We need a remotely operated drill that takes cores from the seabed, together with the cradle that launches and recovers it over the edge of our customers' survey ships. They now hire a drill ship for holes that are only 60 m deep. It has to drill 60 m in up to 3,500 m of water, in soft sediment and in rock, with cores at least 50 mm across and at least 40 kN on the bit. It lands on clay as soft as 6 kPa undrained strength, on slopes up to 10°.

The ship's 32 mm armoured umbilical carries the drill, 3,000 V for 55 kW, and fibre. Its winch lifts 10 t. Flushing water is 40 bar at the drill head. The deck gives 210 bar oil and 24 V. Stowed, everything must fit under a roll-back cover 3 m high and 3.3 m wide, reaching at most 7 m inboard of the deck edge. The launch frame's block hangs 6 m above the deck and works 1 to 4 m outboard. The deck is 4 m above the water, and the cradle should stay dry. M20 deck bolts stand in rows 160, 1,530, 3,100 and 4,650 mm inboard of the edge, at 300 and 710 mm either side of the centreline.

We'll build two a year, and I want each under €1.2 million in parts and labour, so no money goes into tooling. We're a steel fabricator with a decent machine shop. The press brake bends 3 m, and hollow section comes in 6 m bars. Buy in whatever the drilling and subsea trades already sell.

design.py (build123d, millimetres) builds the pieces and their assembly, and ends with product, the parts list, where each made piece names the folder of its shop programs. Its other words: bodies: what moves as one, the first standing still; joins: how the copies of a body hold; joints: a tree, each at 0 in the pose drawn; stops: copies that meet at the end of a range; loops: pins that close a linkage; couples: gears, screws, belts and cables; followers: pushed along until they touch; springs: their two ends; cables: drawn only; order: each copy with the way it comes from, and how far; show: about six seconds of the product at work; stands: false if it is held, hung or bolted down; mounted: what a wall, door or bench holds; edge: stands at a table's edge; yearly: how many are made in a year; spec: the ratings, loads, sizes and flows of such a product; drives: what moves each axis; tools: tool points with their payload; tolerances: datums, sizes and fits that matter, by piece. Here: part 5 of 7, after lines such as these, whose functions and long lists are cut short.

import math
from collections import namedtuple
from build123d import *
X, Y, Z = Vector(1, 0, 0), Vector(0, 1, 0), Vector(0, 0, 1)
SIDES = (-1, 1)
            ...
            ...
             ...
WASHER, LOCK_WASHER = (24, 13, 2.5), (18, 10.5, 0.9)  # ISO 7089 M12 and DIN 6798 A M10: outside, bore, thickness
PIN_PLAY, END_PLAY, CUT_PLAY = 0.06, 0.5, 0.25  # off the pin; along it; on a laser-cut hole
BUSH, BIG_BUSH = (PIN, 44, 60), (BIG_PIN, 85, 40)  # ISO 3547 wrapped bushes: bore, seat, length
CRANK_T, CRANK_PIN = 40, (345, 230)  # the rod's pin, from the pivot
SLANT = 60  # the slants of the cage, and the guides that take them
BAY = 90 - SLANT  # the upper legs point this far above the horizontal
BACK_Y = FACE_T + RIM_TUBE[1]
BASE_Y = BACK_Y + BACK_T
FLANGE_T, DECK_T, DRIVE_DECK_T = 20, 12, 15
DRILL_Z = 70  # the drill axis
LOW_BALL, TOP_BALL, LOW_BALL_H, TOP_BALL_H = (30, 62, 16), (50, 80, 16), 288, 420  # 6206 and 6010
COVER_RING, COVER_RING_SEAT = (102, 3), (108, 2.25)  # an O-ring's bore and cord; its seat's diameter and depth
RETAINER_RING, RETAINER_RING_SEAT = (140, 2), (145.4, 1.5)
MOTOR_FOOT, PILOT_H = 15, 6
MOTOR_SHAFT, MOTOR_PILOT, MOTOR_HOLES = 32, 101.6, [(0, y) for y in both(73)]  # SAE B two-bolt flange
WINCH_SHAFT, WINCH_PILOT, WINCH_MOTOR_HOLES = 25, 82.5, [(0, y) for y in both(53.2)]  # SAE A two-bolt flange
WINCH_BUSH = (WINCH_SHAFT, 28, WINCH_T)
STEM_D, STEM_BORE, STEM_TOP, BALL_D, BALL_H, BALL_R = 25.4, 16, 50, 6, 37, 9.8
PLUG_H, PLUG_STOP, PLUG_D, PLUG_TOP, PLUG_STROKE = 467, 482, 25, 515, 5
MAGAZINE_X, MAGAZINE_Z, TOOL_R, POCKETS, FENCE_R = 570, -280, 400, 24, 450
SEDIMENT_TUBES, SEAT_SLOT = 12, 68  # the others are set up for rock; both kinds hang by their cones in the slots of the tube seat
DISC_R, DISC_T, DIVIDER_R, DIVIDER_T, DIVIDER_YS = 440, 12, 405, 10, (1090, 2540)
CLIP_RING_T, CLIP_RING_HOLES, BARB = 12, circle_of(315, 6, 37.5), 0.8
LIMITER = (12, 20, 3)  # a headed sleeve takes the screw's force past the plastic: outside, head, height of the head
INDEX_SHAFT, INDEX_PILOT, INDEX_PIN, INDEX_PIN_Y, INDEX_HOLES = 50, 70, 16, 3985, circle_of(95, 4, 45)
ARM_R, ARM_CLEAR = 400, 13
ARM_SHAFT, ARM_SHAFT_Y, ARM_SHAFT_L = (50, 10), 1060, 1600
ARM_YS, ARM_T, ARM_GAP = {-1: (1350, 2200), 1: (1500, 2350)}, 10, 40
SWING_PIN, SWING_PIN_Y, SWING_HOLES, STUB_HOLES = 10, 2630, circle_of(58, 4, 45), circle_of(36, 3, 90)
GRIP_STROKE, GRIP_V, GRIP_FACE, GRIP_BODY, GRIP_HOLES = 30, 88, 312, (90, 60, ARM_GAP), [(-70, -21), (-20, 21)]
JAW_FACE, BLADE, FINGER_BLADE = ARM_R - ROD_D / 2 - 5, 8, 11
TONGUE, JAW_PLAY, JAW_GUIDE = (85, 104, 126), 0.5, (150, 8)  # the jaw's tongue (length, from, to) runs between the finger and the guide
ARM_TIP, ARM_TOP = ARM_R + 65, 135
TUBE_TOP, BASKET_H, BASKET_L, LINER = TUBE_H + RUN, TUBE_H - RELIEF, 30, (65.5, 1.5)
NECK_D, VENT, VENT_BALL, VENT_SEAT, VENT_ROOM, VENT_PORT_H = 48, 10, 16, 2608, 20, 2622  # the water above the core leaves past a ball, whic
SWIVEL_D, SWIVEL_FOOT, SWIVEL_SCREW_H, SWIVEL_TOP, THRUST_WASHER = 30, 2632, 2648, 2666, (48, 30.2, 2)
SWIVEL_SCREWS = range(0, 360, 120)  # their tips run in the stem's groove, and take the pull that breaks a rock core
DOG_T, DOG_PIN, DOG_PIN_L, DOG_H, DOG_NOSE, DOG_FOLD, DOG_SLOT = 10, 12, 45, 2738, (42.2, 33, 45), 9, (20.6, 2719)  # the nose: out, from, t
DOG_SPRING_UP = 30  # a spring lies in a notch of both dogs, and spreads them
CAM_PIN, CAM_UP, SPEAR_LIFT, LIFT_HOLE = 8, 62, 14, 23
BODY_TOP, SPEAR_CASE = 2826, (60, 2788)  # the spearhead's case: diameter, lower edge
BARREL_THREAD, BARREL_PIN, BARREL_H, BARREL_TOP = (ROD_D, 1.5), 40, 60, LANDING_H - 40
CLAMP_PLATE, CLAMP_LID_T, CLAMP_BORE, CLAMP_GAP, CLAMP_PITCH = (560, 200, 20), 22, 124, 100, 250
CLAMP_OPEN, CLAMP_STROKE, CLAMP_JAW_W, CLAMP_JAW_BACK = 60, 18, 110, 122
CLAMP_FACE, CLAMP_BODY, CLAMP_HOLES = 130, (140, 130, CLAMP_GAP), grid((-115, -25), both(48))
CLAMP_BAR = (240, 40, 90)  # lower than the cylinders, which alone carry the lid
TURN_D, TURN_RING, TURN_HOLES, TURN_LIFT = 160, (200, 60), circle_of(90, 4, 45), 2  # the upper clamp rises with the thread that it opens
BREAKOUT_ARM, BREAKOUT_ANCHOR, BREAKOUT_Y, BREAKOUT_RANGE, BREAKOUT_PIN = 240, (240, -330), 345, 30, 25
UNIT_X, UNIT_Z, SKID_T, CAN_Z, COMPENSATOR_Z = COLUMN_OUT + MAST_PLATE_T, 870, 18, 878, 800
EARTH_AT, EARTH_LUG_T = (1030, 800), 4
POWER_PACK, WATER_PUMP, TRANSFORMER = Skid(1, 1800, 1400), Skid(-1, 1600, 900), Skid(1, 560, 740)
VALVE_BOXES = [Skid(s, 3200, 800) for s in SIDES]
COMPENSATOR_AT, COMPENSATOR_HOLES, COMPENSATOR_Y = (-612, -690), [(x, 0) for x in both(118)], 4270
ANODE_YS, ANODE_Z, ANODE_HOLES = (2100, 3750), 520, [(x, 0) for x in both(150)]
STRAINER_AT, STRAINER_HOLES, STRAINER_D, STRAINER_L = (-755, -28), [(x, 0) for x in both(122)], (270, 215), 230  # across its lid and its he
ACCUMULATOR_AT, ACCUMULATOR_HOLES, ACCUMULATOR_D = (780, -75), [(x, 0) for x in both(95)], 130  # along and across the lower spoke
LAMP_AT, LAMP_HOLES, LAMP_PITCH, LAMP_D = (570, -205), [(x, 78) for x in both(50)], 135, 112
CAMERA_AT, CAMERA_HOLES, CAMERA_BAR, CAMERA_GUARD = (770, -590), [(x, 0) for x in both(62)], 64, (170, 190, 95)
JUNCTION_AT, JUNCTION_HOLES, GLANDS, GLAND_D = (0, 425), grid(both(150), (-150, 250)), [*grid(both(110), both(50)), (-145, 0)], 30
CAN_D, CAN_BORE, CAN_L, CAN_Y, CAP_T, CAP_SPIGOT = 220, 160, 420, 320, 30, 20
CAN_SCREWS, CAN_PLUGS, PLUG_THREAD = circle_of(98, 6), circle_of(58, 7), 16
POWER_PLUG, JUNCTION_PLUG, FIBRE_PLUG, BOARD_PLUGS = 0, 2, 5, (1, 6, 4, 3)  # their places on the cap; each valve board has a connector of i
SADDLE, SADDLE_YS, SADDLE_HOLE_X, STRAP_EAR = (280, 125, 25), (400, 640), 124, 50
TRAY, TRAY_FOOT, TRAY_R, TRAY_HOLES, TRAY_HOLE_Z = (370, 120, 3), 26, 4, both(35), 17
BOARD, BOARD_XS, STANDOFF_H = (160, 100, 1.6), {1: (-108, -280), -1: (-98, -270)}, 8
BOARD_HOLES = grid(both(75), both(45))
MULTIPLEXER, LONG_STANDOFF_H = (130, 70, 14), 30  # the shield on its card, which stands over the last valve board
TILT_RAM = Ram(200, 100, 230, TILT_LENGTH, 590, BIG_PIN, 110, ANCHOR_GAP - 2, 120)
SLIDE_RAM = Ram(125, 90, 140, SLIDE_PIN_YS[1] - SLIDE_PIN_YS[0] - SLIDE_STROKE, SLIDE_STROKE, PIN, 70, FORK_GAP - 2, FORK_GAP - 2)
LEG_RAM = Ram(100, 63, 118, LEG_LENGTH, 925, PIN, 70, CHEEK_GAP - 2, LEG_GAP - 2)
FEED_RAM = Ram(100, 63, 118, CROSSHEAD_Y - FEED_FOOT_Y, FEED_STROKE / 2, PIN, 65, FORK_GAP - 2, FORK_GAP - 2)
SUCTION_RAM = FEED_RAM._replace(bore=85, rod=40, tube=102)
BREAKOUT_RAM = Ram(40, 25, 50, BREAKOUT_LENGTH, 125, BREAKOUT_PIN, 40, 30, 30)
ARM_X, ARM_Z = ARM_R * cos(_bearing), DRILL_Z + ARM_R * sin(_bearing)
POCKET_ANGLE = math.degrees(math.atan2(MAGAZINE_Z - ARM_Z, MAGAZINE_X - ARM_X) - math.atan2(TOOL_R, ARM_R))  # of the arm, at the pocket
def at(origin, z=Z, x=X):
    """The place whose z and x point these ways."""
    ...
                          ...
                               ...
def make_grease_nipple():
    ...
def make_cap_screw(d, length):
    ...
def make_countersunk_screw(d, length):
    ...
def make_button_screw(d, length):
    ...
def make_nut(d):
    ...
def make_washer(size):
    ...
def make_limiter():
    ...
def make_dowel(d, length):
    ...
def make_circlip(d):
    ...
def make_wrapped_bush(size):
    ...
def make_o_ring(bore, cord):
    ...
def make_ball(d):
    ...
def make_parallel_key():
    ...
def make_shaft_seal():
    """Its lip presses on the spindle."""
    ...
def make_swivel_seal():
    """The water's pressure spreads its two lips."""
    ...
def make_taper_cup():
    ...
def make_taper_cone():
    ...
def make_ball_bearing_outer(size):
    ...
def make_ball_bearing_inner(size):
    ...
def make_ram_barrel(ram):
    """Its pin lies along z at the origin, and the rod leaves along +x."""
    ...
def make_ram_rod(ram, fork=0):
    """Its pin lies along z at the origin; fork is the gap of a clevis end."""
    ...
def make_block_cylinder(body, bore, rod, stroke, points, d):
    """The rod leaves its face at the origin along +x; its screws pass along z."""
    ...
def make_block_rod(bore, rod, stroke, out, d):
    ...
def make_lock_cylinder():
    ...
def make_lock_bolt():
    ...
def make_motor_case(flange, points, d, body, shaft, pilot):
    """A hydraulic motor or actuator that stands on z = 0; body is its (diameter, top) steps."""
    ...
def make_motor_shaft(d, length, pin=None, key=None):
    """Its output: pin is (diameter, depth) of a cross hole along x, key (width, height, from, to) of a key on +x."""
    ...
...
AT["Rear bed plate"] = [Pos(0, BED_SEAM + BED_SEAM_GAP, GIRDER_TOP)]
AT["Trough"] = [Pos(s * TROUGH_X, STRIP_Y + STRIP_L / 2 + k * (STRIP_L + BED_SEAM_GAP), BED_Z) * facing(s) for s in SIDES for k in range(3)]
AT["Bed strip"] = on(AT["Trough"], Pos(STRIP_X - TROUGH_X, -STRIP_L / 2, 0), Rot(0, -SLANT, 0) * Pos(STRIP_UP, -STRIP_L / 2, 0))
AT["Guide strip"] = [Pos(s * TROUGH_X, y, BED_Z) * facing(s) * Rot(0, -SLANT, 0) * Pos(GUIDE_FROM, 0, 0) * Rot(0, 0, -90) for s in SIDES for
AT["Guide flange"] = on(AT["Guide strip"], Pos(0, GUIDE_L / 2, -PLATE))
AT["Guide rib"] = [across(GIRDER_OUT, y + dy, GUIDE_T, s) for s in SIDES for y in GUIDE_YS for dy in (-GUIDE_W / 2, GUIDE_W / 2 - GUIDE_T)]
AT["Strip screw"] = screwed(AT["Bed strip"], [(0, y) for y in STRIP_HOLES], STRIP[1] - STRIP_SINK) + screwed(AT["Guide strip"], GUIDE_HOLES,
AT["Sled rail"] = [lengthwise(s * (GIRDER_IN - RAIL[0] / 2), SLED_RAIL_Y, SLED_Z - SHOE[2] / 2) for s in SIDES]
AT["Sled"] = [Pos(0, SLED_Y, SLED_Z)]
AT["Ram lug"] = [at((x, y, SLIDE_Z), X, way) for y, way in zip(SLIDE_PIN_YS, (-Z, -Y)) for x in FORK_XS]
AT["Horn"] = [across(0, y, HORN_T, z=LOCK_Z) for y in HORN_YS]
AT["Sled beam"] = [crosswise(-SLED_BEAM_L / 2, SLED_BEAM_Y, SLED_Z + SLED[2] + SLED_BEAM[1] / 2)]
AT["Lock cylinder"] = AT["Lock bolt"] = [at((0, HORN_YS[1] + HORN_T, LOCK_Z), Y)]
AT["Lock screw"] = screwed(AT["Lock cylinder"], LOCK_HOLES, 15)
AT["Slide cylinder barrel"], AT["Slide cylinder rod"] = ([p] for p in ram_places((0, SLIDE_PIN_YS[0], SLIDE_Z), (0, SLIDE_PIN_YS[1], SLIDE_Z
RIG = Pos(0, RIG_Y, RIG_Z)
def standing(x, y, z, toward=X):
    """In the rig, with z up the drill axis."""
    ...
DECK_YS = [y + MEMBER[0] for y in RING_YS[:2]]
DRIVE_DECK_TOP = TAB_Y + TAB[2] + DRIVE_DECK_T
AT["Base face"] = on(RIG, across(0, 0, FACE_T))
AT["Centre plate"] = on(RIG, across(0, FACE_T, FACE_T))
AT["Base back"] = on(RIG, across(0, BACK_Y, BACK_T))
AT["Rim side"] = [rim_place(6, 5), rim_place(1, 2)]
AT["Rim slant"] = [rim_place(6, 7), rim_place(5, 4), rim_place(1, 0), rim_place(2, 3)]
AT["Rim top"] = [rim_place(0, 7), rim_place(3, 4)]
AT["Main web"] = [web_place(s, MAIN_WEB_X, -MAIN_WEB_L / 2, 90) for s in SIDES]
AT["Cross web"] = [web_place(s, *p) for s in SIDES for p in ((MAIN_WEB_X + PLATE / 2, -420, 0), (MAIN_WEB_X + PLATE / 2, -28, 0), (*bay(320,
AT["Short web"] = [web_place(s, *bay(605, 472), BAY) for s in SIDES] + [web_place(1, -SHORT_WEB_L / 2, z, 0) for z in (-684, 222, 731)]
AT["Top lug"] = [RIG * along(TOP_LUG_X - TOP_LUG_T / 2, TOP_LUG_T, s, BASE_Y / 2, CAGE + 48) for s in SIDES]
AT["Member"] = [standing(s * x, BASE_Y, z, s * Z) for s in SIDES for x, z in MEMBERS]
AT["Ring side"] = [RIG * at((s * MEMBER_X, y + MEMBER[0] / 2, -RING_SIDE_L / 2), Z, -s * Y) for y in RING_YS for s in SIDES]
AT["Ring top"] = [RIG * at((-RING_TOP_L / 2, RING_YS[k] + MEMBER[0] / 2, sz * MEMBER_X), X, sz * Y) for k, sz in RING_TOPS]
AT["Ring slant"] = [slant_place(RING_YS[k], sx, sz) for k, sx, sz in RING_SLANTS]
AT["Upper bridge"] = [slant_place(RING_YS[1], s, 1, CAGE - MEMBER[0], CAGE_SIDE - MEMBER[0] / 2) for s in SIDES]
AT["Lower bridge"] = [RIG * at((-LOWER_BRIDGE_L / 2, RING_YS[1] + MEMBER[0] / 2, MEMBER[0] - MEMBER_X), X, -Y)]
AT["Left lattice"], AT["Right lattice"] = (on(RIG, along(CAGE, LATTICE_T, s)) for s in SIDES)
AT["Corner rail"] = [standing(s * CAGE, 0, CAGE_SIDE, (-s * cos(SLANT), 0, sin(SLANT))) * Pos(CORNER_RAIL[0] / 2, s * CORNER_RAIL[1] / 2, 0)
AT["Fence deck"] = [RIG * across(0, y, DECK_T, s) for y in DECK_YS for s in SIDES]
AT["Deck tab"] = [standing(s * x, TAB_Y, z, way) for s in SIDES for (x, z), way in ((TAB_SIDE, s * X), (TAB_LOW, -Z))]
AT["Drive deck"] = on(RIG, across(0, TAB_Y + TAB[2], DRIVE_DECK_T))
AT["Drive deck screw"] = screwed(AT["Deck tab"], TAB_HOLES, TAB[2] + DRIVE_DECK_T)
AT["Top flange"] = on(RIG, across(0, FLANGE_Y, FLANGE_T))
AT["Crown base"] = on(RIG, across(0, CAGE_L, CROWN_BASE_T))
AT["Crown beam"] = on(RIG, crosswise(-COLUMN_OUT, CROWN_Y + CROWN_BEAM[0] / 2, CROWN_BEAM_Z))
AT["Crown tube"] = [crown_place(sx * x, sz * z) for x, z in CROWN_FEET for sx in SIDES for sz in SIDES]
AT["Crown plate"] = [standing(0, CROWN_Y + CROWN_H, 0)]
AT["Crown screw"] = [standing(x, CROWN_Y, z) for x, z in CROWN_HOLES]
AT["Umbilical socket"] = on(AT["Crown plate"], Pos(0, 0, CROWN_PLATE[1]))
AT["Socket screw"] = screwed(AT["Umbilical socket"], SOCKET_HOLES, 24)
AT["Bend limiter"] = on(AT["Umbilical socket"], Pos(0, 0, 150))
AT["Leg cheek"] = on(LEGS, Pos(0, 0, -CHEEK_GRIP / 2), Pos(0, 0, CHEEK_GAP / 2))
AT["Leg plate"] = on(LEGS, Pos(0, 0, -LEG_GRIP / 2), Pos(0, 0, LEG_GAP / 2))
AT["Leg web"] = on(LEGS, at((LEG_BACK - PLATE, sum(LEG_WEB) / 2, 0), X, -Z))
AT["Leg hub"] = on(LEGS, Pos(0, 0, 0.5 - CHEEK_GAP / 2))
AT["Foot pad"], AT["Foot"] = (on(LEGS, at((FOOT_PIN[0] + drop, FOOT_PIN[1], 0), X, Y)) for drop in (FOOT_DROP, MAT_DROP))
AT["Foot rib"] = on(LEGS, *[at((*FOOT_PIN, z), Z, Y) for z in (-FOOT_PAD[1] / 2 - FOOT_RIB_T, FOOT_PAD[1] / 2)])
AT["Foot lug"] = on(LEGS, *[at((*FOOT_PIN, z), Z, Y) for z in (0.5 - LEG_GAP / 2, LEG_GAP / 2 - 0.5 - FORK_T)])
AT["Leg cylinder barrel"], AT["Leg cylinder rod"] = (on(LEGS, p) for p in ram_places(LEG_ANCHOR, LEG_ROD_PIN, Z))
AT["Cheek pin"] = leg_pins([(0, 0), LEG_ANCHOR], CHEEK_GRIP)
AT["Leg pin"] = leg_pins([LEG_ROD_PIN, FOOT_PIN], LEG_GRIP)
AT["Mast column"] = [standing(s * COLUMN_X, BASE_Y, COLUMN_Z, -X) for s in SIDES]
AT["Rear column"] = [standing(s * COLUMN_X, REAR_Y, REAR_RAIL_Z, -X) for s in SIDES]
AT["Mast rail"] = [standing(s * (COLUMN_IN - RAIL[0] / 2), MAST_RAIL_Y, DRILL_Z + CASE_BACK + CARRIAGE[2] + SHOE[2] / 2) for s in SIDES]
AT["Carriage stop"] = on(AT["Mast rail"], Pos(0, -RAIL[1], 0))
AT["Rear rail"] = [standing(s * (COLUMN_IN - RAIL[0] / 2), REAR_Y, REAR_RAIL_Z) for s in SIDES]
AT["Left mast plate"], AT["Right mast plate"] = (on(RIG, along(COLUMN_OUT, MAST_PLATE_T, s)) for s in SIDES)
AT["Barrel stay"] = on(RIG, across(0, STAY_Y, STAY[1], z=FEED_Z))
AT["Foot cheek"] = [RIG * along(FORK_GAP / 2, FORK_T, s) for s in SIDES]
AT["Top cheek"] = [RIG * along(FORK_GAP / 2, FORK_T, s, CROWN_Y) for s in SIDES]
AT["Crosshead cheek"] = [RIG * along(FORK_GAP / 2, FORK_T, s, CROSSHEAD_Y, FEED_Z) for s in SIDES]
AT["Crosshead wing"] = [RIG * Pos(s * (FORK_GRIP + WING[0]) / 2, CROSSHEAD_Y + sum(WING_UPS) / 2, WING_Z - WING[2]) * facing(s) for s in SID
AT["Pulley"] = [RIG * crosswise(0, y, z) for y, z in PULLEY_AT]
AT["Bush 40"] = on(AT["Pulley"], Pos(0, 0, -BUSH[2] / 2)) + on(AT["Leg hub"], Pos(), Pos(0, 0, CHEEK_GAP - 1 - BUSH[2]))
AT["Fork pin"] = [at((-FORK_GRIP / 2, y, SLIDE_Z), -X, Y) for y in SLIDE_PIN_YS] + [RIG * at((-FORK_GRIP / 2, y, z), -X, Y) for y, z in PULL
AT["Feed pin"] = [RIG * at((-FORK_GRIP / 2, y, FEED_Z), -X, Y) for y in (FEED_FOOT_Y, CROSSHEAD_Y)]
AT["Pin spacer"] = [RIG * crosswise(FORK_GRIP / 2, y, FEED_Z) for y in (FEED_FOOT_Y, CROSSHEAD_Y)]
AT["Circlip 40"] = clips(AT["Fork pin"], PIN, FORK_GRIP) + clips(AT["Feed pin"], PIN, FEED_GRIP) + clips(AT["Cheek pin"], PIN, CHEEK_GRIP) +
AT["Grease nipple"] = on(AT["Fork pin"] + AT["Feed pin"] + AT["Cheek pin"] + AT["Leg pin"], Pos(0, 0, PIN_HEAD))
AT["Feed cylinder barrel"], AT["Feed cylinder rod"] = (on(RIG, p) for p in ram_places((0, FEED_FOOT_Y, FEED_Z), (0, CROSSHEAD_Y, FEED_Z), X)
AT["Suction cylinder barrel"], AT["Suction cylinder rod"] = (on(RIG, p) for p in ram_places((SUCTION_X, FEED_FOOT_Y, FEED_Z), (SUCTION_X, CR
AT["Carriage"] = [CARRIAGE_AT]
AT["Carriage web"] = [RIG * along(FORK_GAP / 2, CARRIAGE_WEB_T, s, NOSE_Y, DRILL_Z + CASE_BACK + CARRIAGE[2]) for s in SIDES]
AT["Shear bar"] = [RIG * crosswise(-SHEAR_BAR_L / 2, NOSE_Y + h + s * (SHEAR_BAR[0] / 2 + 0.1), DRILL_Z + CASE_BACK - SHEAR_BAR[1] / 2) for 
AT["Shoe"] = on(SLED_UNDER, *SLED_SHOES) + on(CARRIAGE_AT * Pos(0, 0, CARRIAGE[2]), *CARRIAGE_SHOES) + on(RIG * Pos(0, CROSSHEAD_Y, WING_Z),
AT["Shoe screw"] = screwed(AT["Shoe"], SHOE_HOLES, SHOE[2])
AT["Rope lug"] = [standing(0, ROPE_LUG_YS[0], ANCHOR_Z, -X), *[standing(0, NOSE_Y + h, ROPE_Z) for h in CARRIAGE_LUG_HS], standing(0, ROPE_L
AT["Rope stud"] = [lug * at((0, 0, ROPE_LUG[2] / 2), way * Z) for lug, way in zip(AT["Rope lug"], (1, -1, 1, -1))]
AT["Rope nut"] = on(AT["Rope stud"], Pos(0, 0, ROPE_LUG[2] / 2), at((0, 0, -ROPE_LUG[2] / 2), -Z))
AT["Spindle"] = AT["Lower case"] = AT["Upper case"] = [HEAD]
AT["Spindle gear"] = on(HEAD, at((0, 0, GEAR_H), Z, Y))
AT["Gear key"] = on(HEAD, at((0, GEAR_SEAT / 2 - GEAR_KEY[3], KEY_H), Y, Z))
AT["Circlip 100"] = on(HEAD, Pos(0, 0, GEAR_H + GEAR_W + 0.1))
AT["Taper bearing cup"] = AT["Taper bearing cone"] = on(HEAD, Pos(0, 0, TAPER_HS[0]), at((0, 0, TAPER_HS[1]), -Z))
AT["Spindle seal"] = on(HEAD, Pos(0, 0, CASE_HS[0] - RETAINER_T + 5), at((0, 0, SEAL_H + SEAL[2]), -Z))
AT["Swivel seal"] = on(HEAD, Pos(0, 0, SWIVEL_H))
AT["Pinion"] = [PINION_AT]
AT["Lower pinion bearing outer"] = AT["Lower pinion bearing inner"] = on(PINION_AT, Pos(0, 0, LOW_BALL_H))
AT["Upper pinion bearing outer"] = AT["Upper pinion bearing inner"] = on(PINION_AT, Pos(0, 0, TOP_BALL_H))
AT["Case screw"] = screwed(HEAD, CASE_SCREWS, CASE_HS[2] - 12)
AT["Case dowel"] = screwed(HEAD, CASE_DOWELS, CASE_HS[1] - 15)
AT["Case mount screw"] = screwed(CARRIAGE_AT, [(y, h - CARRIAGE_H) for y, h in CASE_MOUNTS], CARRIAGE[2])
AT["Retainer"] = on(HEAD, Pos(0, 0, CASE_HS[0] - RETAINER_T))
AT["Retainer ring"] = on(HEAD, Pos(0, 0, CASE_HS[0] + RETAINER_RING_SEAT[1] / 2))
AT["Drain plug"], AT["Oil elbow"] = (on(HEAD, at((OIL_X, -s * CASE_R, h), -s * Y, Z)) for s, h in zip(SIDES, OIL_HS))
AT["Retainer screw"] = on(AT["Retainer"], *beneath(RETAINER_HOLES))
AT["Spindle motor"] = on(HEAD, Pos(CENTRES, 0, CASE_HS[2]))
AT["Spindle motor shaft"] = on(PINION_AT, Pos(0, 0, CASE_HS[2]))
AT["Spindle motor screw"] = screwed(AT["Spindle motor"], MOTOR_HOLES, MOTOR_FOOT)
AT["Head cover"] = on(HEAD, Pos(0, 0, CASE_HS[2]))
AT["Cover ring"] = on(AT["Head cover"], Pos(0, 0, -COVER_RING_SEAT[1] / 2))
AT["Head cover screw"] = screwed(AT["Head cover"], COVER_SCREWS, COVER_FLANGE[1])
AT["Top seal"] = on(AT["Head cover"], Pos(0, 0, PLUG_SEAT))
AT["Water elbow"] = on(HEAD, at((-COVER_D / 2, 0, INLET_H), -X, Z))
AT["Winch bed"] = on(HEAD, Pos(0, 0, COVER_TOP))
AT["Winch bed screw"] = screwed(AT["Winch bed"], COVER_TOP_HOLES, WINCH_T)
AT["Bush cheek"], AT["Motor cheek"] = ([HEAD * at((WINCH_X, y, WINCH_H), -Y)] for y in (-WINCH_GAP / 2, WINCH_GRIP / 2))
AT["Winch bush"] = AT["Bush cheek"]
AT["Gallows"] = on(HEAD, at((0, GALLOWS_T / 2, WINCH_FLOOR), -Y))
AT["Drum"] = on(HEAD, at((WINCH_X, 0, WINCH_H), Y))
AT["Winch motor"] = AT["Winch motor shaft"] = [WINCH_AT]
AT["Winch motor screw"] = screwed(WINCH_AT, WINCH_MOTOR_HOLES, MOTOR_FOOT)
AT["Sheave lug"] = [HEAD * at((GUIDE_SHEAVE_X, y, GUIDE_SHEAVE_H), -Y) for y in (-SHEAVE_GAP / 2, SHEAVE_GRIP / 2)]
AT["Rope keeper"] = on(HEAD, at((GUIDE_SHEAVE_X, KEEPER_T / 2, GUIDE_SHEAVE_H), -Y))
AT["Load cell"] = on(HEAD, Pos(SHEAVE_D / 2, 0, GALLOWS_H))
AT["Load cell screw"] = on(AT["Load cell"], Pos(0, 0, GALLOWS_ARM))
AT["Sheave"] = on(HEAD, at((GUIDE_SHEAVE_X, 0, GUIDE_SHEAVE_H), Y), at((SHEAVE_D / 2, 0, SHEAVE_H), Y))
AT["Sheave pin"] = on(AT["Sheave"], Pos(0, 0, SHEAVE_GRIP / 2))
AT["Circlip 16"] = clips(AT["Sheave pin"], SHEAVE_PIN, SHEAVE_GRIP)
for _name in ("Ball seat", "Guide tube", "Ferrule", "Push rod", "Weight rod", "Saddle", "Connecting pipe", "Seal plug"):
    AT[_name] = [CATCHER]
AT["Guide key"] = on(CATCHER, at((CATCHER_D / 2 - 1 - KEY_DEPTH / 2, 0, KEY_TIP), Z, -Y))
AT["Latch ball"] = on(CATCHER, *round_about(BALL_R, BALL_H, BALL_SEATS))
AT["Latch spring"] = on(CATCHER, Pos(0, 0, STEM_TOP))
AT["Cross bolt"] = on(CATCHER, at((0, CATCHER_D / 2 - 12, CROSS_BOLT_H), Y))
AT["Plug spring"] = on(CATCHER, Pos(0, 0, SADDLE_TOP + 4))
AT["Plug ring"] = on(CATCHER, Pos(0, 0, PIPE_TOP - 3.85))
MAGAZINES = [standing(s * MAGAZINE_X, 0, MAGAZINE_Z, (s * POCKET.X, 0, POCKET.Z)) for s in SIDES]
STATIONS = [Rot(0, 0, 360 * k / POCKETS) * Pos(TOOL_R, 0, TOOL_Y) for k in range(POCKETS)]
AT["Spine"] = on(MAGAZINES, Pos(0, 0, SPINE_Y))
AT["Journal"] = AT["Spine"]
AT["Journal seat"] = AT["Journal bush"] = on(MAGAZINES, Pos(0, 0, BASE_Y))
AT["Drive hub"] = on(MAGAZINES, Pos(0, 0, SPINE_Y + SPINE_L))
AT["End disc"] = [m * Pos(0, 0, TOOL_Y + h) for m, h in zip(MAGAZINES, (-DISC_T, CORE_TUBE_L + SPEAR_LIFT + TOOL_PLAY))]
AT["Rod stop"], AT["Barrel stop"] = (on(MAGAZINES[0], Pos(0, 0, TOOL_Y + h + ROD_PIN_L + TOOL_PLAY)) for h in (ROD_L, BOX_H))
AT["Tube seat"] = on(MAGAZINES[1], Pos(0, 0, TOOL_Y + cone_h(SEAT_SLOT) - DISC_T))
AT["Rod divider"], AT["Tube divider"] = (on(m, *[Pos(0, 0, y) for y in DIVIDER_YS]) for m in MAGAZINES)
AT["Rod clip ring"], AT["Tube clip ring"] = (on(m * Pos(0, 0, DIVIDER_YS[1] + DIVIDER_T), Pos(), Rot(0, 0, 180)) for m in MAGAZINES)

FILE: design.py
AT["Limiter"] = screwed(MAGAZINES, CLIP_RING_HOLES, DIVIDER_YS[1] + DIVIDER_T + CLIP_RING_T)
AT["Clip ring screw"] = on(AT["Limiter"], Pos(0, 0, LIMITER[2]))
AT["Core bit"] = AT["Barrel tube"] = AT["Locking coupling"] = on(MAGAZINES[0], STATIONS[0])
AT["Landing ring"] = on(AT["Barrel tube"], Pos(0, 0, BARREL_TOP))
AT["Drill rod"] = on(MAGAZINES[0], *STATIONS[1:])
TUBES = on(MAGAZINES[1], *STATIONS)
for _name in ("Core tube", "Tube cap", "Latch body", "Spearhead"):
    AT[_name] = TUBES
AT["Cutting shoe"] = TUBES[:SEDIMENT_TUBES]
AT["Core catcher"] = on(AT["Cutting shoe"], Pos(0, 0, BASKET_H))
AT["Liner"] = on(AT["Core catcher"], Pos(0, 0, BASKET_L))
AT["Lifter case"] = AT["Core lifter"] = TUBES[SEDIMENT_TUBES:]
AT["Vent ball"] = on(TUBES, Pos(0, 0, VENT_SEAT + math.sqrt(VENT_BALL**2 - VENT**2) / 2))
AT["Thrust washer"] = on(TUBES, Pos(0, 0, SWIVEL_TOP))
AT["Swivel screw"] = on(TUBES, *round_about(NECK_D / 2, SWIVEL_SCREW_H, SWIVEL_SCREWS))
AT["Latch dog"] = on(TUBES, *[at((0, -s * 0.1, DOG_H), -s * Y, s * X) for s in SIDES])
AT["Dog spring"] = on(TUBES, at((-DOG_SPRING.fitted / 2, 0, DOG_H + DOG_SPRING_UP), X, Y))
AT["Dog pin"] = on(TUBES, at((0, -DOG_PIN_L / 2, DOG_H), Y))
AT["Cam pin"] = on(TUBES, at((0, -SPEAR_CASE[0] / 2, DOG_H + CAM_UP), Y))
AT["Index motor"] = [standing(s * MAGAZINE_X, DRIVE_DECK_TOP, MAGAZINE_Z) for s in SIDES]
AT["Index motor shaft"] = on(MAGAZINES, Pos(0, 0, DRIVE_DECK_TOP))
AT["Index motor screw"] = screwed(AT["Index motor"], INDEX_HOLES, MOTOR_FOOT)
AT["Index pin"] = on(MAGAZINES, at((-40, 0, INDEX_PIN_Y), X, Y))

# ---- manipulators
ARM_WAY = {s: Vector(s * cos(POCKET_ANGLE - ARM_CLEAR), 0, sin(POCKET_ANGLE - ARM_CLEAR)) for s in SIDES}
ARMS = [RIG * at((s * ARM_X, y, ARM_Z), s * Y, ARM_WAY[s]) for s in SIDES for y in ARM_YS[s]]
SWING_Y = DECK_YS[1] + DECK_T
AT["Arm shaft"] = [standing(s * ARM_X, ARM_SHAFT_Y, ARM_Z, ARM_WAY[s]) for s in SIDES]
AT["Arm stub"] = [standing(s * ARM_X, DECK_YS[0], ARM_Z, -X) for s in SIDES]
AT["Arm stub screw"] = on(AT["Arm stub"], *beneath(STUB_HOLES, -10))
AT["Arm plate"] = on(ARMS, Pos(0, 0, -ARM_GAP / 2 - ARM_T), Pos(0, 0, ARM_GAP / 2))
AT["Rod finger"], AT["Tube finger"] = (on(arms, Pos(ARM_R, 0, -ARM_GAP / 2)) for arms in (ARMS[:2], ARMS[2:]))
AT["Jaw guide"] = on(ARMS, at((ARM_TIP - JAW_GUIDE[0], TONGUE[2] + JAW_PLAY + JAW_GUIDE[1] / 2, 0), X, Z))
AT["Grip jaw"] = on(ARMS, Pos(JAW_FACE, 0, 0))
AT["Grip cylinder"] = AT["Grip cylinder rod"] = on(ARMS, Pos(GRIP_FACE, GRIP_V, 0))
AT["Grip jaw screw"] = on(ARMS, at((JAW_FACE - 10, GRIP_V, 0), X, Y))
AT["Grip bolt"] = screwed(AT["Grip cylinder"], GRIP_HOLES, ARM_GAP / 2 + ARM_T)
AT["Grip nut"] = on(AT["Grip cylinder"], *beneath(GRIP_HOLES, -ARM_GAP / 2 - ARM_T))
AT["Swing actuator"] = [standing(s * ARM_X, SWING_Y, ARM_Z) for s in SIDES]
AT["Swing actuator shaft"] = [standing(s * ARM_X, SWING_Y, ARM_Z, ARM_WAY[s]) for s in SIDES]
AT["Swing actuator screw"] = screwed(AT["Swing actuator"], SWING_HOLES, MOTOR_FOOT)
AT["Swing pin"] = on(AT["Arm shaft"], at((-ARM_SHAFT[0] / 2, 0, SWING_PIN_Y - ARM_SHAFT_Y), X, Y))

# ---- clamps: the foot clamp, then the breakout clamp
CLAMPS = [standing(0, BASE_Y + k * CLAMP_PITCH, DRILL_Z) for k in (0, 1)]
CLAMP_MID, CLAMP_LID_Z = CLAMP_PLATE[2] + CLAMP_GAP / 2, CLAMP_PLATE[2] + CLAMP_GAP
AT["Clamp bed"] = CLAMPS
AT["Clamp bar"] = on(CLAMPS, *[at((-CLAMP_BAR[0] / 2, y, CLAMP_PLATE[2] + CLAMP_BAR[2] / 2), X, Z) for y in both((CLAMP_JAW_W + CLAMP_BAR[1]) / 2 + 0.3)])
AT["Clamp jaw"] = on(CLAMPS, *[Pos(0, 0, CLAMP_MID) * facing(s) for s in SIDES])
AT["Clamp cylinder"] = AT["Clamp cylinder rod"] = on(AT["Clamp jaw"], at((CLAMP_FACE, 0, 0), Z, -X))
AT["Clamp jaw screw"] = on(AT["Clamp jaw"], at((JAW_SEAT, 0, 0), -X, Y))
AT["Foot clamp lid"], AT["Breakout lid"] = (on(c, Pos(0, 0, CLAMP_LID_Z)) for c in CLAMPS)
AT["Clamp screw"] = screwed(CLAMPS, CLAMP_SCREWS, CLAMP_LID_Z + CLAMP_LID_T)
AT["Turn ring"] = AT["Turn hub"] = on(AT["Foot clamp lid"], Pos(0, 0, CLAMP_LID_T))
AT["Turn ring screw"] = on(AT["Foot clamp lid"], *beneath(TURN_HOLES, 0.5))
AT["Keeper screw"] = on(AT["Turn ring"], *round_about(TURN_RING[0] / 2, TURN_RING[1] / 2, (90, 270)))
AT["Breakout post"] = [standing(BREAKOUT_ANCHOR[0], BASE_Y, BREAKOUT_ANCHOR[1])]
AT["Breakout stud"] = on(CLAMPS[1], at((BREAKOUT_ARM, 0, 0), -Z))
BREAKOUT_PINS = [(x, BREAKOUT_Y, z) for x, z in (BREAKOUT_ANCHOR, (BREAKOUT_ARM, DRILL_Z))]
AT["Breakout cylinder barrel"], AT["Breakout cylinder rod"] = (on(RIG, p) for p in ram_places(*BREAKOUT_PINS, Y))
AT["Circlip 25"] = [RIG * at(p, way * Y) * Pos(0, 0, BREAKOUT_RAM.eye_w / 2 + END_PLAY) for p, way in zip(BREAKOUT_PINS, (1, -1))]


# ---- power units and electrics
def on_mast(side, y, z=UNIT_Z): return RIG * at((side * UNIT_X, y, z), side * X, Y)
def under_base(x, z, toward=X): return RIG * at((x, BACK_Y, z), -Y, toward)

SKIDS = (POWER_PACK, WATER_PUMP, TRANSFORMER, *VALVE_BOXES)
AT["Power pack"], AT["Water pump"], AT["Transformer"] = ([on_mast(s.side, s.y)] for s in SKIDS[:3])
AT["Valve box"] = [on_mast(s.side, s.y) for s in VALVE_BOXES]
AT["Skid screw"] = [p for s in SKIDS for p in screwed(on_mast(s.side, s.y), skid_holes(s), SKID_T)]
AT["Compensator"] = [standing(COMPENSATOR_AT[0], BASE_Y, COMPENSATOR_AT[1]), *[on_mast(s, COMPENSATOR_Y, COMPENSATOR_Z) for s in SIDES]]
AT["Compensator screw"] = screwed(AT["Compensator"], COMPENSATOR_HOLES, SKID_T)
AT["Anode"] = [on_mast(s, y, ANODE_Z) for s in SIDES for y in ANODE_YS]
AT["Anode screw"] = screwed(AT["Anode"], ANODE_HOLES, 6)
AT["Earth lug"] = [on_mast(1, *EARTH_AT)]
AT["Lock washer"] = on(AT["Earth lug"], Pos(0, 0, EARTH_LUG_T))
AT["Earth screw"] = on(AT["Lock washer"], Pos(0, 0, LOCK_WASHER[2]))
AT["Strainer"] = [standing(STRAINER_AT[0], BASE_Y, STRAINER_AT[1])]
AT["Accumulator"] = [standing(s * bay(*ACCUMULATOR_AT)[0], BASE_Y, bay(*ACCUMULATOR_AT)[1], (cos(BAY), 0, s * sin(BAY))) for s in SIDES]
AT["Foot screw"] = screwed(AT["Strainer"], STRAINER_HOLES, 8) + screwed(AT["Accumulator"], ACCUMULATOR_HOLES, 8)
AT["Lamp bar"] = [under_base(*LAMP_AT)]
AT["Camera"] = [under_base(s * CAMERA_AT[0], CAMERA_AT[1], (s * cos(SLANT), 0, sin(SLANT))) for s in SIDES]
AT["Junction box"] = [under_base(*JUNCTION_AT)]
AT["Fitting screw"] = screwed(AT["Lamp bar"], LAMP_HOLES, 6) + screwed(AT["Camera"], CAMERA_HOLES, 6) + screwed(AT["Junction box"], JUNCTION_HOLES, 8)
CAN_X = -UNIT_X - SADDLE[1]
AT["Pressure housing"] = [standing(CAN_X, CAN_Y, CAN_Z)]
AT["Blind cap"] = on(AT["Pressure housing"], at((0, 0, 0), -Z))
AT["Connector cap"] = on(AT["Pressure housing"], Pos(0, 0, CAN_L))
AT["Cap ring"] = on(AT["Blind cap"] + AT["Connector cap"], Pos(0, 0, -10.7))
AT["Cap screw"] = screwed(AT["Blind cap"] + AT["Connector cap"], CAN_SCREWS, CAP_T)
for _name, _plugs in (("Connector", (*BOARD_PLUGS, JUNCTION_PLUG)), ("Power connector", [POWER_PLUG]), ("Fibre connector", [FIBRE_PLUG])):
    AT[_name] = screwed(AT["Connector cap"], [CAN_PLUGS[k] for k in _plugs], CAP_T)
AT["Housing saddle"], AT["Housing strap"] = ([standing(CAN_X, y - SADDLE[2] / 2, CAN_Z, way * Z) for y in SADDLE_YS] for way in SIDES)
AT["Saddle washer"] = on(AT["Housing strap"], *[at((x, -STRAP_EAR, SADDLE[2] / 2), -Y) for x in both(SADDLE_HOLE_X)])
AT["Saddle screw"] = on(AT["Saddle washer"], Pos(0, 0, WASHER[2]))
AT["Tray"] = on(AT["Connector cap"], at((TRAY[2] / 2, 0, -CAP_SPIGOT - TRAY[2]), X, Z))
AT["Tray screw"] = on(AT["Tray"], *[at((0, y, TRAY_HOLE_Z), -X, Y) for y in TRAY_HOLES])
BOARD_SEATS = on(AT["Tray"], *[at((x, 0, min(face, 0) * TRAY[2]), face * Z) for face, xs in BOARD_XS.items() for x in xs])
AT["Standoff"] = screwed(BOARD_SEATS, BOARD_HOLES, 0)
AT["Valve board"] = on(BOARD_SEATS, Pos(0, 0, STANDOFF_H))
AT["Long standoff"] = screwed(AT["Valve board"][-1], BOARD_HOLES, BOARD[2])
AT["Multiplexer"] = on(AT["Valve board"][-1], Pos(0, 0, BOARD[2] + LONG_STANDOFF_H))
AT["Board screw"] = screwed(AT["Valve board"][:-1] + AT["Multiplexer"], BOARD_HOLES, BOARD[2])

# ISO 4762 cap screws, A4-80: thread and length. All screws and nuts are set with thread lock.
SCREWS = {"Deck box screw": (10, 20), "Lock screw": (10, 35), "Drive deck screw": (12, 30), "Crown screw": (16, 40), "Socket screw": (16, 45), "Shoe screw": (12, 80),
          "Case screw": (10, 120), "Case mount screw": (16, 45), "Retainer screw": (10, 35), "Spindle motor screw": (12, 30), "Head cover screw": (8, 25), "Winch bed screw": (8, 25),
          "Winch motor screw": (12, 30), "Load cell screw": (12, 50), "Cross bolt": (10, 45), "Clip ring screw": (8, 25), "Index motor screw": (12, 30), "Arm stub screw": (8, 20),
          "Grip jaw screw": (8, 35), "Grip bolt": (8, 70), "Swing actuator screw": (8, 25), "Clamp jaw screw": (12, 55), "Clamp screw": (16, 140), "Keeper screw": (10, 25),
          "Skid screw": (12, 30), "Compensator screw": (12, 30), "Anode screw": (10, 16), "Fitting screw": (8, 20), "Cap screw": (8, 40), "Saddle screw": (12, 190),
          "Foot screw": (8, 25), "Swivel screw": (8, 12), "Earth screw": (10, 16), "Tray screw": (6, 12), "Board screw": (3, 6)}


def copies(piece, places):
    return [place * piece for place in places]


if __name__ == "__main__":
    assembly = Compound(children=[
        *copies(make_sleeper(), AT["Sleeper"]),  # Sleeper
        *copies(make_side_beam(), AT["Side beam"]),  # Side beam
        *copies(make_inner_beam(), AT["Inner beam"]),  # Inner beam
        *copies(make_anchor_bridge(), AT["Anchor bridge"]),  # Anchor bridge
        *copies(make_base_nose(), AT["Base nose"]),  # Base nose
        *copies(make_pivot_lug(), AT["Pivot lug"]),  # Pivot lug
        *copies(make_anchor_lug(), AT["Anchor lug"]),  # Anchor lug
        *copies(make_fender(), AT["Fender"]),  # Fender
        *copies(make_step(), AT["Step"]),  # Step
        *copies(make_step_leg(), AT["Step leg"]),  # Step leg
        *copies(make_stand_top(), AT["Stand top"]),  # Stand top
        *copies(make_deck_valve_box(), AT["Deck valve box"]),  # Deck valve box
        *copies(make_deck_control_box(), AT["Deck control box"]),  # Deck control box
        *copies(make_stop_button(), AT["Stop button"]),  # Stop button
        *copies(make_cap_screw(*SCREWS["Deck box screw"]), AT["Deck box screw"]),  # Deck box screw
        *copies(make_ram_barrel(TILT_RAM), AT["Tilt cylinder barrel"]),  # Tilt cylinder barrel
        *copies(make_ram_rod(TILT_RAM, fork=CRANK_T + 2), AT["Tilt cylinder rod"]),  # Tilt cylinder rod
        *copies(make_pivot_pin(), AT["Pivot pin"]),  # Pivot pin
        *copies(make_anchor_pin(), AT["Anchor pin"]),  # Anchor pin
        *copies(make_crank_pin(), AT["Crank pin"]),  # Crank pin
        *copies(make_circlip(80), AT["Circlip 80"]),  # Circlip 80
        *copies(make_beam_face(), AT["Beam face"]),  # Beam face
        *copies(make_beam_back(), AT["Beam back"]),  # Beam back
        *copies(make_beam_floor(), AT["Beam floor"]),  # Beam floor
        *copies(make_beam_side(), AT["Beam side"]),  # Beam side
        *copies(make_diaphragm(), AT["Diaphragm"]),  # Diaphragm
        *copies(make_beam_top(), AT["Beam top"]),  # Beam top
        *copies(make_haunch(), AT["Haunch"]),  # Haunch
        *copies(make_beam_cover(), AT["Beam cover"]),  # Beam cover
        *copies(make_cover_seat(), AT["Cover seat"]),  # Cover seat
        *copies(make_countersunk_screw(6, 20), AT["Beam cover bolt"]),  # Beam cover bolt
        *copies(make_tread_plate(), AT["Tread plate"]),  # Tread plate
        *copies(make_button_screw(8, 12), AT["Tread screw"]),  # Tread screw
        *copies(make_post_cheek(), AT["Post cheek"]),  # Post cheek
        *copies(make_post_outer(), AT["Post outer"]),  # Post outer
        *copies(make_post_inner(), AT["Post inner"]),  # Post inner
        *copies(make_post_lid(), AT["Post lid"]),  # Post lid
        *copies(make_post_pin(), AT["Post pin"]),  # Post pin
        *copies(make_post_eye(), AT["Post eye"]),  # Post eye
        *copies(make_ear(), AT["Ear"]),  # Ear
        *copies(make_block(), AT["Block"]),  # Block
        *copies(make_block_lid(), AT["Block lid"]),  # Block lid
        *copies(make_chord(), AT["Chord"]),  # Chord
        *copies(make_strut(), AT["Strut"]),  # Strut
        *copies(make_diagonal(), AT["Diagonal"]),  # Diagonal
        *copies(make_end_post(), AT["End post"]),  # End post
        *copies(make_end_post_cap(), AT["End post cap"]),  # End post cap
        *copies(make_hinge_block(), AT["Hinge block"]),  # Hinge block
        *copies(make_crank(), AT["Crank"]),  # Crank
        *copies(make_wrapped_bush(BIG_BUSH), AT["Bush 80"]),  # Bush 80
        *copies(make_lift_lug(), AT["Lift lug"]),  # Lift lug
        *copies(make_truss_foot(), AT["Truss foot"]),  # Truss foot
        *copies(make_truss_pad(), AT["Truss pad"]),  # Truss pad

        *copies(make_girder(), AT["Girder"]),  # Girder
        *copies(make_outrigger(), AT["Outrigger"]),  # Outrigger
        *copies(make_bed_rib(), AT["Bed rib"]),  # Bed rib
        *copies(make_anchor_rib(), AT["Anchor rib"]),  # Anchor rib
        *copies(make_anchor_block(), AT["Anchor block"]),  # Anchor block
        *copies(make_bed_plate(), AT["Bed plate"]),  # Bed plate
        *copies(make_rear_bed_plate(), AT["Rear bed plate"]),  # Rear bed plate
        *copies(make_trough(), AT["Trough"]),  # Trough
        *copies(make_bed_strip(), AT["Bed strip"]),  # Bed strip
        *copies(make_guide_strip(), AT["Guide strip"]),  # Guide strip
        *copies(make_guide_flange(), AT["Guide flange"]),  # Guide flange
        *copies(make_guide_rib(), AT["Guide rib"]),  # Guide rib
        *copies(make_countersunk_screw(8, 25), AT["Strip screw"]),  # Strip screw
        *copies(make_sled_rail(), AT["Sled rail"]),  # Sled rail
        *copies(make_sled(), AT["Sled"]),  # Sled
        *copies(make_ram_lug(), AT["Ram lug"]),  # Ram lug
        *copies(make_horn(), AT["Horn"]),  # Horn
        *copies(make_sled_beam(), AT["Sled beam"]),  # Sled beam
        *copies(make_lock_cylinder(), AT["Lock cylinder"]),  # Lock cylinder
        *copies(make_lock_bolt(), AT["Lock bolt"]),  # Lock bolt
        *copies(make_cap_screw(*SCREWS["Lock screw"]), AT["Lock screw"]),  # Lock screw
        *copies(make_ram_barrel(SLIDE_RAM), AT["Slide cylinder barrel"]),  # Slide cylinder barrel
        *copies(make_ram_rod(SLIDE_RAM), AT["Slide cylinder rod"]),  # Slide cylinder rod
        *copies(make_base_face(), AT["Base face"]),  # Base face
        *copies(make_centre_plate(), AT["Centre plate"]),  # Centre plate
        *copies(make_base_back(), AT["Base back"]),  # Base back
        *copies(make_rim_side(), AT["Rim side"]),  # Rim side
        *copies(make_rim_slant(), AT["Rim slant"]),  # Rim slant
        *copies(make_rim_top(), AT["Rim top"]),  # Rim top
        *copies(make_main_web(), AT["Main web"]),  # Main web
        *copies(make_cross_web(), AT["Cross web"]),  # Cross web
        *copies(make_short_web(), AT["Short web"]),  # Short web
        *copies(make_top_lug(), AT["Top lug"]),  # Top lug
        *copies(make_member(), AT["Member"]),  # Member
        *copies(make_ring_side(), AT["Ring side"]),  # Ring side
        *copies(make_ring_top(), AT["Ring top"]),  # Ring top
        *copies(make_ring_slant(), AT["Ring slant"]),  # Ring slant
        *copies(make_upper_bridge(), AT["Upper bridge"]),  # Upper bridge
        *copies(make_lower_bridge(), AT["Lower bridge"]),  # Lower bridge
        *copies(make_left_lattice(), AT["Left lattice"]),  # Left lattice
        *copies(make_right_lattice(), AT["Right lattice"]),  # Right lattice
        *copies(make_corner_rail(), AT["Corner rail"]),  # Corner rail
        *copies(make_fence_deck(), AT["Fence deck"]),  # Fence deck
        *copies(make_deck_tab(), AT["Deck tab"]),  # Deck tab
        *copies(make_drive_deck(), AT["Drive deck"]),  # Drive deck
        *copies(make_cap_screw(*SCREWS["Drive deck screw"]), AT["Drive deck screw"]),  # Drive deck screw
        *copies(make_top_flange(), AT["Top flange"]),  # Top flange
        *copies(make_crown_base(), AT["Crown base"]),  # Crown base
        *copies(make_crown_beam(), AT["Crown beam"]),  # Crown beam
        *copies(make_crown_tube(), AT["Crown tube"]),  # Crown tube
        *copies(make_crown_plate(), AT["Crown plate"]),  # Crown plate
        *copies(make_cap_screw(*SCREWS["Crown screw"]), AT["Crown screw"]),  # Crown screw
        *copies(make_umbilical_socket(), AT["Umbilical socket"]),  # Umbilical socket
        *copies(make_cap_screw(*SCREWS["Socket screw"]), AT["Socket screw"]),  # Socket screw
        *copies(make_bend_limiter(), AT["Bend limiter"]),  # Bend limiter
        *copies(make_leg_cheek(), AT["Leg cheek"]),  # Leg cheek
        *copies(make_leg_plate(), AT["Leg plate"]),  # Leg plate
        *copies(make_leg_web(), AT["Leg web"]),  # Leg web
        *copies(make_leg_hub(), AT["Leg hub"]),  # Leg hub
        *copies(make_foot(), AT["Foot"]),  # Foot
        *copies(make_foot_pad(), AT["Foot pad"]),  # Foot pad
        *copies(make_foot_rib(), AT["Foot rib"]),  # Foot rib
        *copies(make_foot_lug(), AT["Foot lug"]),  # Foot lug
        *copies(make_ram_barrel(LEG_RAM), AT["Leg cylinder barrel"]),  # Leg cylinder barrel
        *copies(make_ram_rod(LEG_RAM), AT["Leg cylinder rod"]),  # Leg cylinder rod
        *copies(make_cheek_pin(), AT["Cheek pin"]),  # Cheek pin
        *copies(make_leg_pin(), AT["Leg pin"]),  # Leg pin
        *copies(make_mast_column(), AT["Mast column"]),  # Mast column
        *copies(make_rear_column(), AT["Rear column"]),  # Rear column
        *copies(make_mast_rail(), AT["Mast rail"]),  # Mast rail
        *copies(make_carriage_stop(), AT["Carriage stop"]),  # Carriage stop
        *copies(make_rear_rail(), AT["Rear rail"]),  # Rear rail
        *copies(make_left_mast_plate(), AT["Left mast plate"]),  # Left mast plate
        *copies(make_right_mast_plate(), AT["Right mast plate"]),  # Right mast plate
        *copies(make_barrel_stay(), AT["Barrel stay"]),  # Barrel stay
        *copies(make_foot_cheek(), AT["Foot cheek"]),  # Foot cheek
        *copies(make_top_cheek(), AT["Top cheek"]),  # Top cheek
        *copies(make_crosshead_cheek(), AT["Crosshead cheek"]),  # Crosshead cheek
        *copies(make_crosshead_wing(), AT["Crosshead wing"]),  # Crosshead wing
        *copies(make_pulley(), AT["Pulley"]),  # Pulley
        *copies(make_wrapped_bush(BUSH), AT["Bush 40"]),  # Bush 40
        *copies(make_fork_pin(), AT["Fork pin"]),  # Fork pin
        *copies(make_feed_pin(), AT["Feed pin"]),  # Feed pin
        *copies(make_pin_spacer(), AT["Pin spacer"]),  # Pin spacer
        *copies(make_circlip(40), AT["Circlip 40"]),  # Circlip 40
        *copies(make_grease_nipple(), AT["Grease nipple"]),  # Grease nipple
        *copies(make_ram_barrel(FEED_RAM), AT["Feed cylinder barrel"]),  # Feed cylinder barrel
        *copies(make_ram_rod(FEED_RAM), AT["Feed cylinder rod"]),  # Feed cylinder rod
        *copies(make_ram_barrel(SUCTION_RAM), AT["Suction cylinder barrel"]),  # Suction cylinder barrel
        *copies(make_ram_rod(SUCTION_RAM), AT["Suction cylinder rod"]),  # Suction cylinder rod
        *copies(make_carriage(), AT["Carriage"]),  # Carriage
        *copies(make_carriage_web(), AT["Carriage web"]),  # Carriage web
        *copies(make_shear_bar(), AT["Shear bar"]),  # Shear bar
        *copies(make_shoe(), AT["Shoe"]),  # Shoe
        *copies(make_cap_screw(*SCREWS["Shoe screw"]), AT["Shoe screw"]),  # Shoe screw
        *copies(make_rope_lug(), AT["Rope lug"]),  # Rope lug
        *copies(make_rope_stud(), AT["Rope stud"]),  # Rope stud
        *copies(make_nut(20), AT["Rope nut"]),  # Rope nut
        *copies(make_spindle(), AT["Spindle"]),  # Spindle
        *copies(make_lower_case(), AT["Lower case"]),  # Lower case
        *copies(make_upper_case(), AT["Upper case"]),  # Upper case
        *copies(make_spindle_gear(), AT["Spindle gear"]),  # Spindle gear
        *copies(make_parallel_key(), AT["Gear key"]),  # Gear key
        *copies(make_circlip(100), AT["Circlip 100"]),  # Circlip 100
        *copies(make_taper_cup(), AT["Taper bearing cup"]),  # Taper bearing cup
        *copies(make_taper_cone(), AT["Taper bearing cone"]),  # Taper bearing cone
        *copies(make_shaft_seal(), AT["Spindle seal"]),  # Spindle seal
        *copies(make_swivel_seal(), AT["Swivel seal"]),  # Swivel seal
        *copies(make_pinion(), AT["Pinion"]),  # Pinion
        *copies(make_ball_bearing_outer(LOW_BALL), AT["Lower pinion bearing outer"]),  # Lower pinion bearing outer
        *copies(make_ball_bearing_inner(LOW_BALL), AT["Lower pinion bearing inner"]),  # Lower pinion bearing inner
        *copies(make_ball_bearing_outer(TOP_BALL), AT["Upper pinion bearing outer"]),  # Upper pinion bearing outer
        *copies(make_ball_bearing_inner(TOP_BALL), AT["Upper pinion bearing inner"]),  # Upper pinion bearing inner
        *copies(make_cap_screw(*SCREWS["Case screw"]), AT["Case screw"]),  # Case screw
        *copies(make_dowel(10, 30), AT["Case dowel"]),  # Case dowel
        *copies(make_cap_screw(*SCREWS["Case mount screw"]), AT["Case mount screw"]),  # Case mount screw
        *copies(make_retainer(), AT["Retainer"]),  # Retainer
        *copies(make_o_ring(*RETAINER_RING), AT["Retainer ring"]),  # Retainer ring
        *copies(make_drain_plug(), AT["Drain plug"]),  # Drain plug
        *copies(make_oil_elbow(), AT["Oil elbow"]),  # Oil elbow
        *copies(make_cap_screw(*SCREWS["Retainer screw"]), AT["Retainer screw"]),  # Retainer screw
        *copies(make_motor_case((175, 116), MOTOR_HOLES, 12, [(104, 138)], MOTOR_SHAFT, MOTOR_PILOT), AT["Spindle motor"]),  # Spindle motor
        *copies(make_motor_shaft(MOTOR_SHAFT, 60, key=(10, 3.2, 12, 57)), AT["Spindle motor shaft"]),  # Spindle motor shaft
        *copies(make_cap_screw(*SCREWS["Spindle motor screw"]), AT["Spindle motor screw"]),  # Spindle motor screw
        *copies(make_head_cover(), AT["Head cover"]),  # Head cover
        *copies(make_o_ring(*COVER_RING), AT["Cover ring"]),  # Cover ring
        *copies(make_cap_screw(*SCREWS["Head cover screw"]), AT["Head cover screw"]),  # Head cover screw
        *copies(make_top_seal(), AT["Top seal"]),  # Top seal
        *copies(make_water_elbow(), AT["Water elbow"]),  # Water elbow
        *copies(make_winch_bed(), AT["Winch bed"]),  # Winch bed
        *copies(make_cap_screw(*SCREWS["Winch bed screw"]), AT["Winch bed screw"]),  # Winch bed screw
        *copies(make_bush_cheek(), AT["Bush cheek"]),  # Bush cheek
        *copies(make_motor_cheek(), AT["Motor cheek"]),  # Motor cheek
        *copies(make_wrapped_bush(WINCH_BUSH), AT["Winch bush"]),  # Winch bush
        *copies(make_gallows(), AT["Gallows"]),  # Gallows
        *copies(make_drum(), AT["Drum"]),  # Drum
        *copies(make_motor_case((132, 96), WINCH_MOTOR_HOLES, 12, [(86, 72)], WINCH_SHAFT, WINCH_PILOT), AT["Winch motor"]),  # Winch motor
        *copies(make_motor_shaft(WINCH_SHAFT, WINCH_GRIP, key=(8, 3.2, 20, 132)), AT["Winch motor shaft"]),  # Winch motor shaft
        *copies(make_cap_screw(*SCREWS["Winch motor screw"]), AT["Winch motor screw"]),  # Winch motor screw
        *copies(make_sheave_lug(), AT["Sheave lug"]),  # Sheave lug
        *copies(make_rope_keeper(), AT["Rope keeper"]),  # Rope keeper
        *copies(make_load_cell(), AT["Load cell"]),  # Load cell
        *copies(make_cap_screw(*SCREWS["Load cell screw"]), AT["Load cell screw"]),  # Load cell screw
        *copies(make_sheave(), AT["Sheave"]),  # Sheave
        *copies(make_sheave_pin(), AT["Sheave pin"]),  # Sheave pin
        *copies(make_circlip(16), AT["Circlip 16"]),  # Circlip 16
        *copies(make_ball_seat(), AT["Ball seat"]),  # Ball seat
        *copies(make_guide_tube(), AT["Guide tube"]),  # Guide tube
        *copies(make_ferrule(), AT["Ferrule"]),  # Ferrule
        *copies(make_push_rod(), AT["Push rod"]),  # Push rod
        *copies(make_weight_rod(), AT["Weight rod"]),  # Weight rod
        *copies(make_saddle(), AT["Saddle"]),  # Saddle
        *copies(make_connecting_pipe(), AT["Connecting pipe"]),  # Connecting pipe
        *copies(make_seal_plug(), AT["Seal plug"]),  # Seal plug
        *copies(make_guide_key(), AT["Guide key"]),  # Guide key
        *copies(make_ball(BALL_D), AT["Latch ball"]),  # Latch ball
        *copies(make_latch_spring(), AT["Latch spring"]),  # Latch spring
        *copies(make_cap_screw(*SCREWS["Cross bolt"]), AT["Cross bolt"]),  # Cross bolt
        *copies(make_plug_spring(), AT["Plug spring"]),  # Plug spring
        *copies(make_o_ring(PLUG_D - 0.3, 2), AT["Plug ring"]),  # Plug ring
        *copies(make_spine(), AT["Spine"]),  # Spine
        *copies(make_journal(), AT["Journal"]),  # Journal
        *copies(make_journal_seat(), AT["Journal seat"]),  # Journal seat
        *copies(make_journal_bush(), AT["Journal bush"]),  # Journal bush
        *copies(make_drive_hub(), AT["Drive hub"]),  # Drive hub
        *copies(make_end_disc(), AT["End disc"]),  # End disc
        *copies(make_rod_stop(), AT["Rod stop"]),  # Rod stop
        *copies(make_barrel_stop(), AT["Barrel stop"]),  # Barrel stop
        *copies(make_tube_seat(), AT["Tube seat"]),  # Tube seat
        *copies(make_rod_divider(), AT["Rod divider"]),  # Rod divider
        *copies(make_tube_divider(), AT["Tube divider"]),  # Tube divider
        *copies(make_rod_clip_ring(), AT["Rod clip ring"]),  # Rod clip ring
        *copies(make_tube_clip_ring(), AT["Tube clip ring"]),  # Tube clip ring
        *copies(make_limiter(), AT["Limiter"]),  # Limiter
        *copies(make_cap_screw(*SCREWS["Clip ring screw"]), AT["Clip ring screw"]),  # Clip ring screw
        *copies(make_drill_rod(), AT["Drill rod"]),  # Drill rod
        *copies(make_core_bit(), AT["Core bit"]),  # Core bit
        *copies(make_barrel_tube(), AT["Barrel tube"]),  # Barrel tube
        *copies(make_landing_ring(), AT["Landing ring"]),  # Landing ring
        *copies(make_locking_coupling(), AT["Locking coupling"]),  # Locking coupling
        *copies(make_cutting_shoe(), AT["Cutting shoe"]),  # Cutting shoe
        *copies(make_core_catcher(), AT["Core catcher"]),  # Core catcher
        *copies(make_lifter_case(), AT["Lifter case"]),  # Lifter case
        *copies(make_core_lifter(), AT["Core lifter"]),  # Core lifter
        *copies(make_core_tube(), AT["Core tube"]),  # Core tube
        *copies(make_liner(), AT["Liner"]),  # Liner
        *copies(make_tube_cap(), AT["Tube cap"]),  # Tube cap
        *copies(make_ball(VENT_BALL), AT["Vent ball"]),  # Vent ball
        *copies(make_washer(THRUST_WASHER), AT["Thrust washer"]),  # Thrust washer
        *copies(make_cap_screw(*SCREWS["Swivel screw"]), AT["Swivel screw"]),  # Swivel screw
        *copies(make_latch_body(), AT["Latch body"]),  # Latch body
        *copies(make_latch_dog(), AT["Latch dog"]),  # Latch dog
        *copies(make_dog_spring(), AT["Dog spring"]),  # Dog spring
        *copies(make_dowel(DOG_PIN, DOG_PIN_L), AT["Dog pin"]),  # Dog pin
        *copies(make_spearhead(), AT["Spearhead"]),  # Spearhead
        *copies(make_dowel(CAM_PIN, SPEAR_CASE[0]), AT["Cam pin"]),  # Cam pin
        *copies(make_motor_case((225, 225), INDEX_HOLES, 12, [(160, 170), (110, 320)], INDEX_SHAFT, INDEX_PILOT), AT["Index motor"]),  # Index motor
        *copies(make_motor_shaft(INDEX_SHAFT, 115, pin=(INDEX_PIN, DRIVE_DECK_TOP - INDEX_PIN_Y)), AT["Index motor shaft"]),  # Index motor shaft
        *copies(make_cap_screw(*SCREWS["Index motor screw"]), AT["Index motor screw"]),  # Index motor screw
        *copies(make_dowel(INDEX_PIN, 80), AT["Index pin"]),  # Index pin
        *copies(make_arm_shaft(), AT["Arm shaft"]),  # Arm shaft
        *copies(make_arm_stub(), AT["Arm stub"]),  # Arm stub
        *copies(make_cap_screw(*SCREWS["Arm stub screw"]), AT["Arm stub screw"]),  # Arm stub screw
        *copies(make_arm_plate(), AT["Arm plate"]),  # Arm plate
        *copies(make_rod_finger(), AT["Rod finger"]),  # Rod finger
        *copies(make_tube_finger(), AT["Tube finger"]),  # Tube finger
        *copies(make_jaw_guide(), AT["Jaw guide"]),  # Jaw guide
        *copies(make_grip_jaw(), AT["Grip jaw"]),  # Grip jaw
        *copies(make_block_cylinder(GRIP_BODY, 20, 14, GRIP_STROKE, GRIP_HOLES, 8), AT["Grip cylinder"]),  # Grip cylinder
        *copies(make_block_rod(20, 14, GRIP_STROKE, 10, 8), AT["Grip cylinder rod"]),  # Grip cylinder rod
        *copies(make_cap_screw(*SCREWS["Grip jaw screw"]), AT["Grip jaw screw"]),  # Grip jaw screw
        *copies(make_cap_screw(*SCREWS["Grip bolt"]), AT["Grip bolt"]),  # Grip bolt
        *copies(make_nut(8), AT["Grip nut"]),  # Grip nut
        *copies(make_motor_case((140, 140), SWING_HOLES, 8, [(95, 170)], 29.7, ARM_SHAFT[0]), AT["Swing actuator"]),  # Swing actuator
        *copies(make_motor_shaft(29.7, 92, pin=(SWING_PIN, SWING_Y - SWING_PIN_Y)), AT["Swing actuator shaft"]),  # Swing actuator shaft
        *copies(make_cap_screw(*SCREWS["Swing actuator screw"]), AT["Swing actuator screw"]),  # Swing actuator screw
        *copies(make_dowel(SWING_PIN, ARM_SHAFT[0]), AT["Swing pin"]),  # Swing pin
        *copies(make_clamp_bed(), AT["Clamp bed"]),  # Clamp bed
        *copies(make_clamp_bar(), AT["Clamp bar"]),  # Clamp bar
        *copies(make_clamp_jaw(), AT["Clamp jaw"]),  # Clamp jaw
        *copies(make_block_cylinder(CLAMP_BODY, 63, 40, CLAMP_STROKE, CLAMP_HOLES, 16), AT["Clamp cylinder"]),  # Clamp cylinder
        *copies(make_block_rod(63, 40, CLAMP_STROKE, CLAMP_FACE - CLAMP_JAW_BACK, 12), AT["Clamp cylinder rod"]),  # Clamp cylinder rod
        *copies(make_cap_screw(*SCREWS["Clamp jaw screw"]), AT["Clamp jaw screw"]),  # Clamp jaw screw
        *copies(make_foot_clamp_lid(), AT["Foot clamp lid"]),  # Foot clamp lid
        *copies(make_breakout_lid(), AT["Breakout lid"]),  # Breakout lid
        *copies(make_cap_screw(*SCREWS["Clamp screw"]), AT["Clamp screw"]),  # Clamp screw
        *copies(make_turn_ring(), AT["Turn ring"]),  # Turn ring
        *copies(make_turn_hub(), AT["Turn hub"]),  # Turn hub
        *copies(make_countersunk_screw(8, 35), AT["Turn ring screw"]),  # Turn ring screw
        *copies(make_cap_screw(*SCREWS["Keeper screw"]), AT["Keeper screw"]),  # Keeper screw
        *copies(make_breakout_post(), AT["Breakout post"]),  # Breakout post
        *copies(make_breakout_stud(), AT["Breakout stud"]),  # Breakout stud
        *copies(make_ram_barrel(BREAKOUT_RAM), AT["Breakout cylinder barrel"]),  # Breakout cylinder barrel
        *copies(make_ram_rod(BREAKOUT_RAM), AT["Breakout cylinder rod"]),  # Breakout cylinder rod
        *copies(make_circlip(25), AT["Circlip 25"]),  # Circlip 25
        *copies(make_power_pack(), AT["Power pack"]),  # Power pack
        *copies(make_water_pump(), AT["Water pump"]),  # Water pump
        *copies(make_transformer(), AT["Transformer"]),  # Transformer
        *copies(make_valve_box(), AT["Valve box"]),  # Valve box
        *copies(make_cap_screw(*SCREWS["Skid screw"]), AT["Skid screw"]),  # Skid screw
        *copies(make_compensator(), AT["Compensator"]),  # Compensator
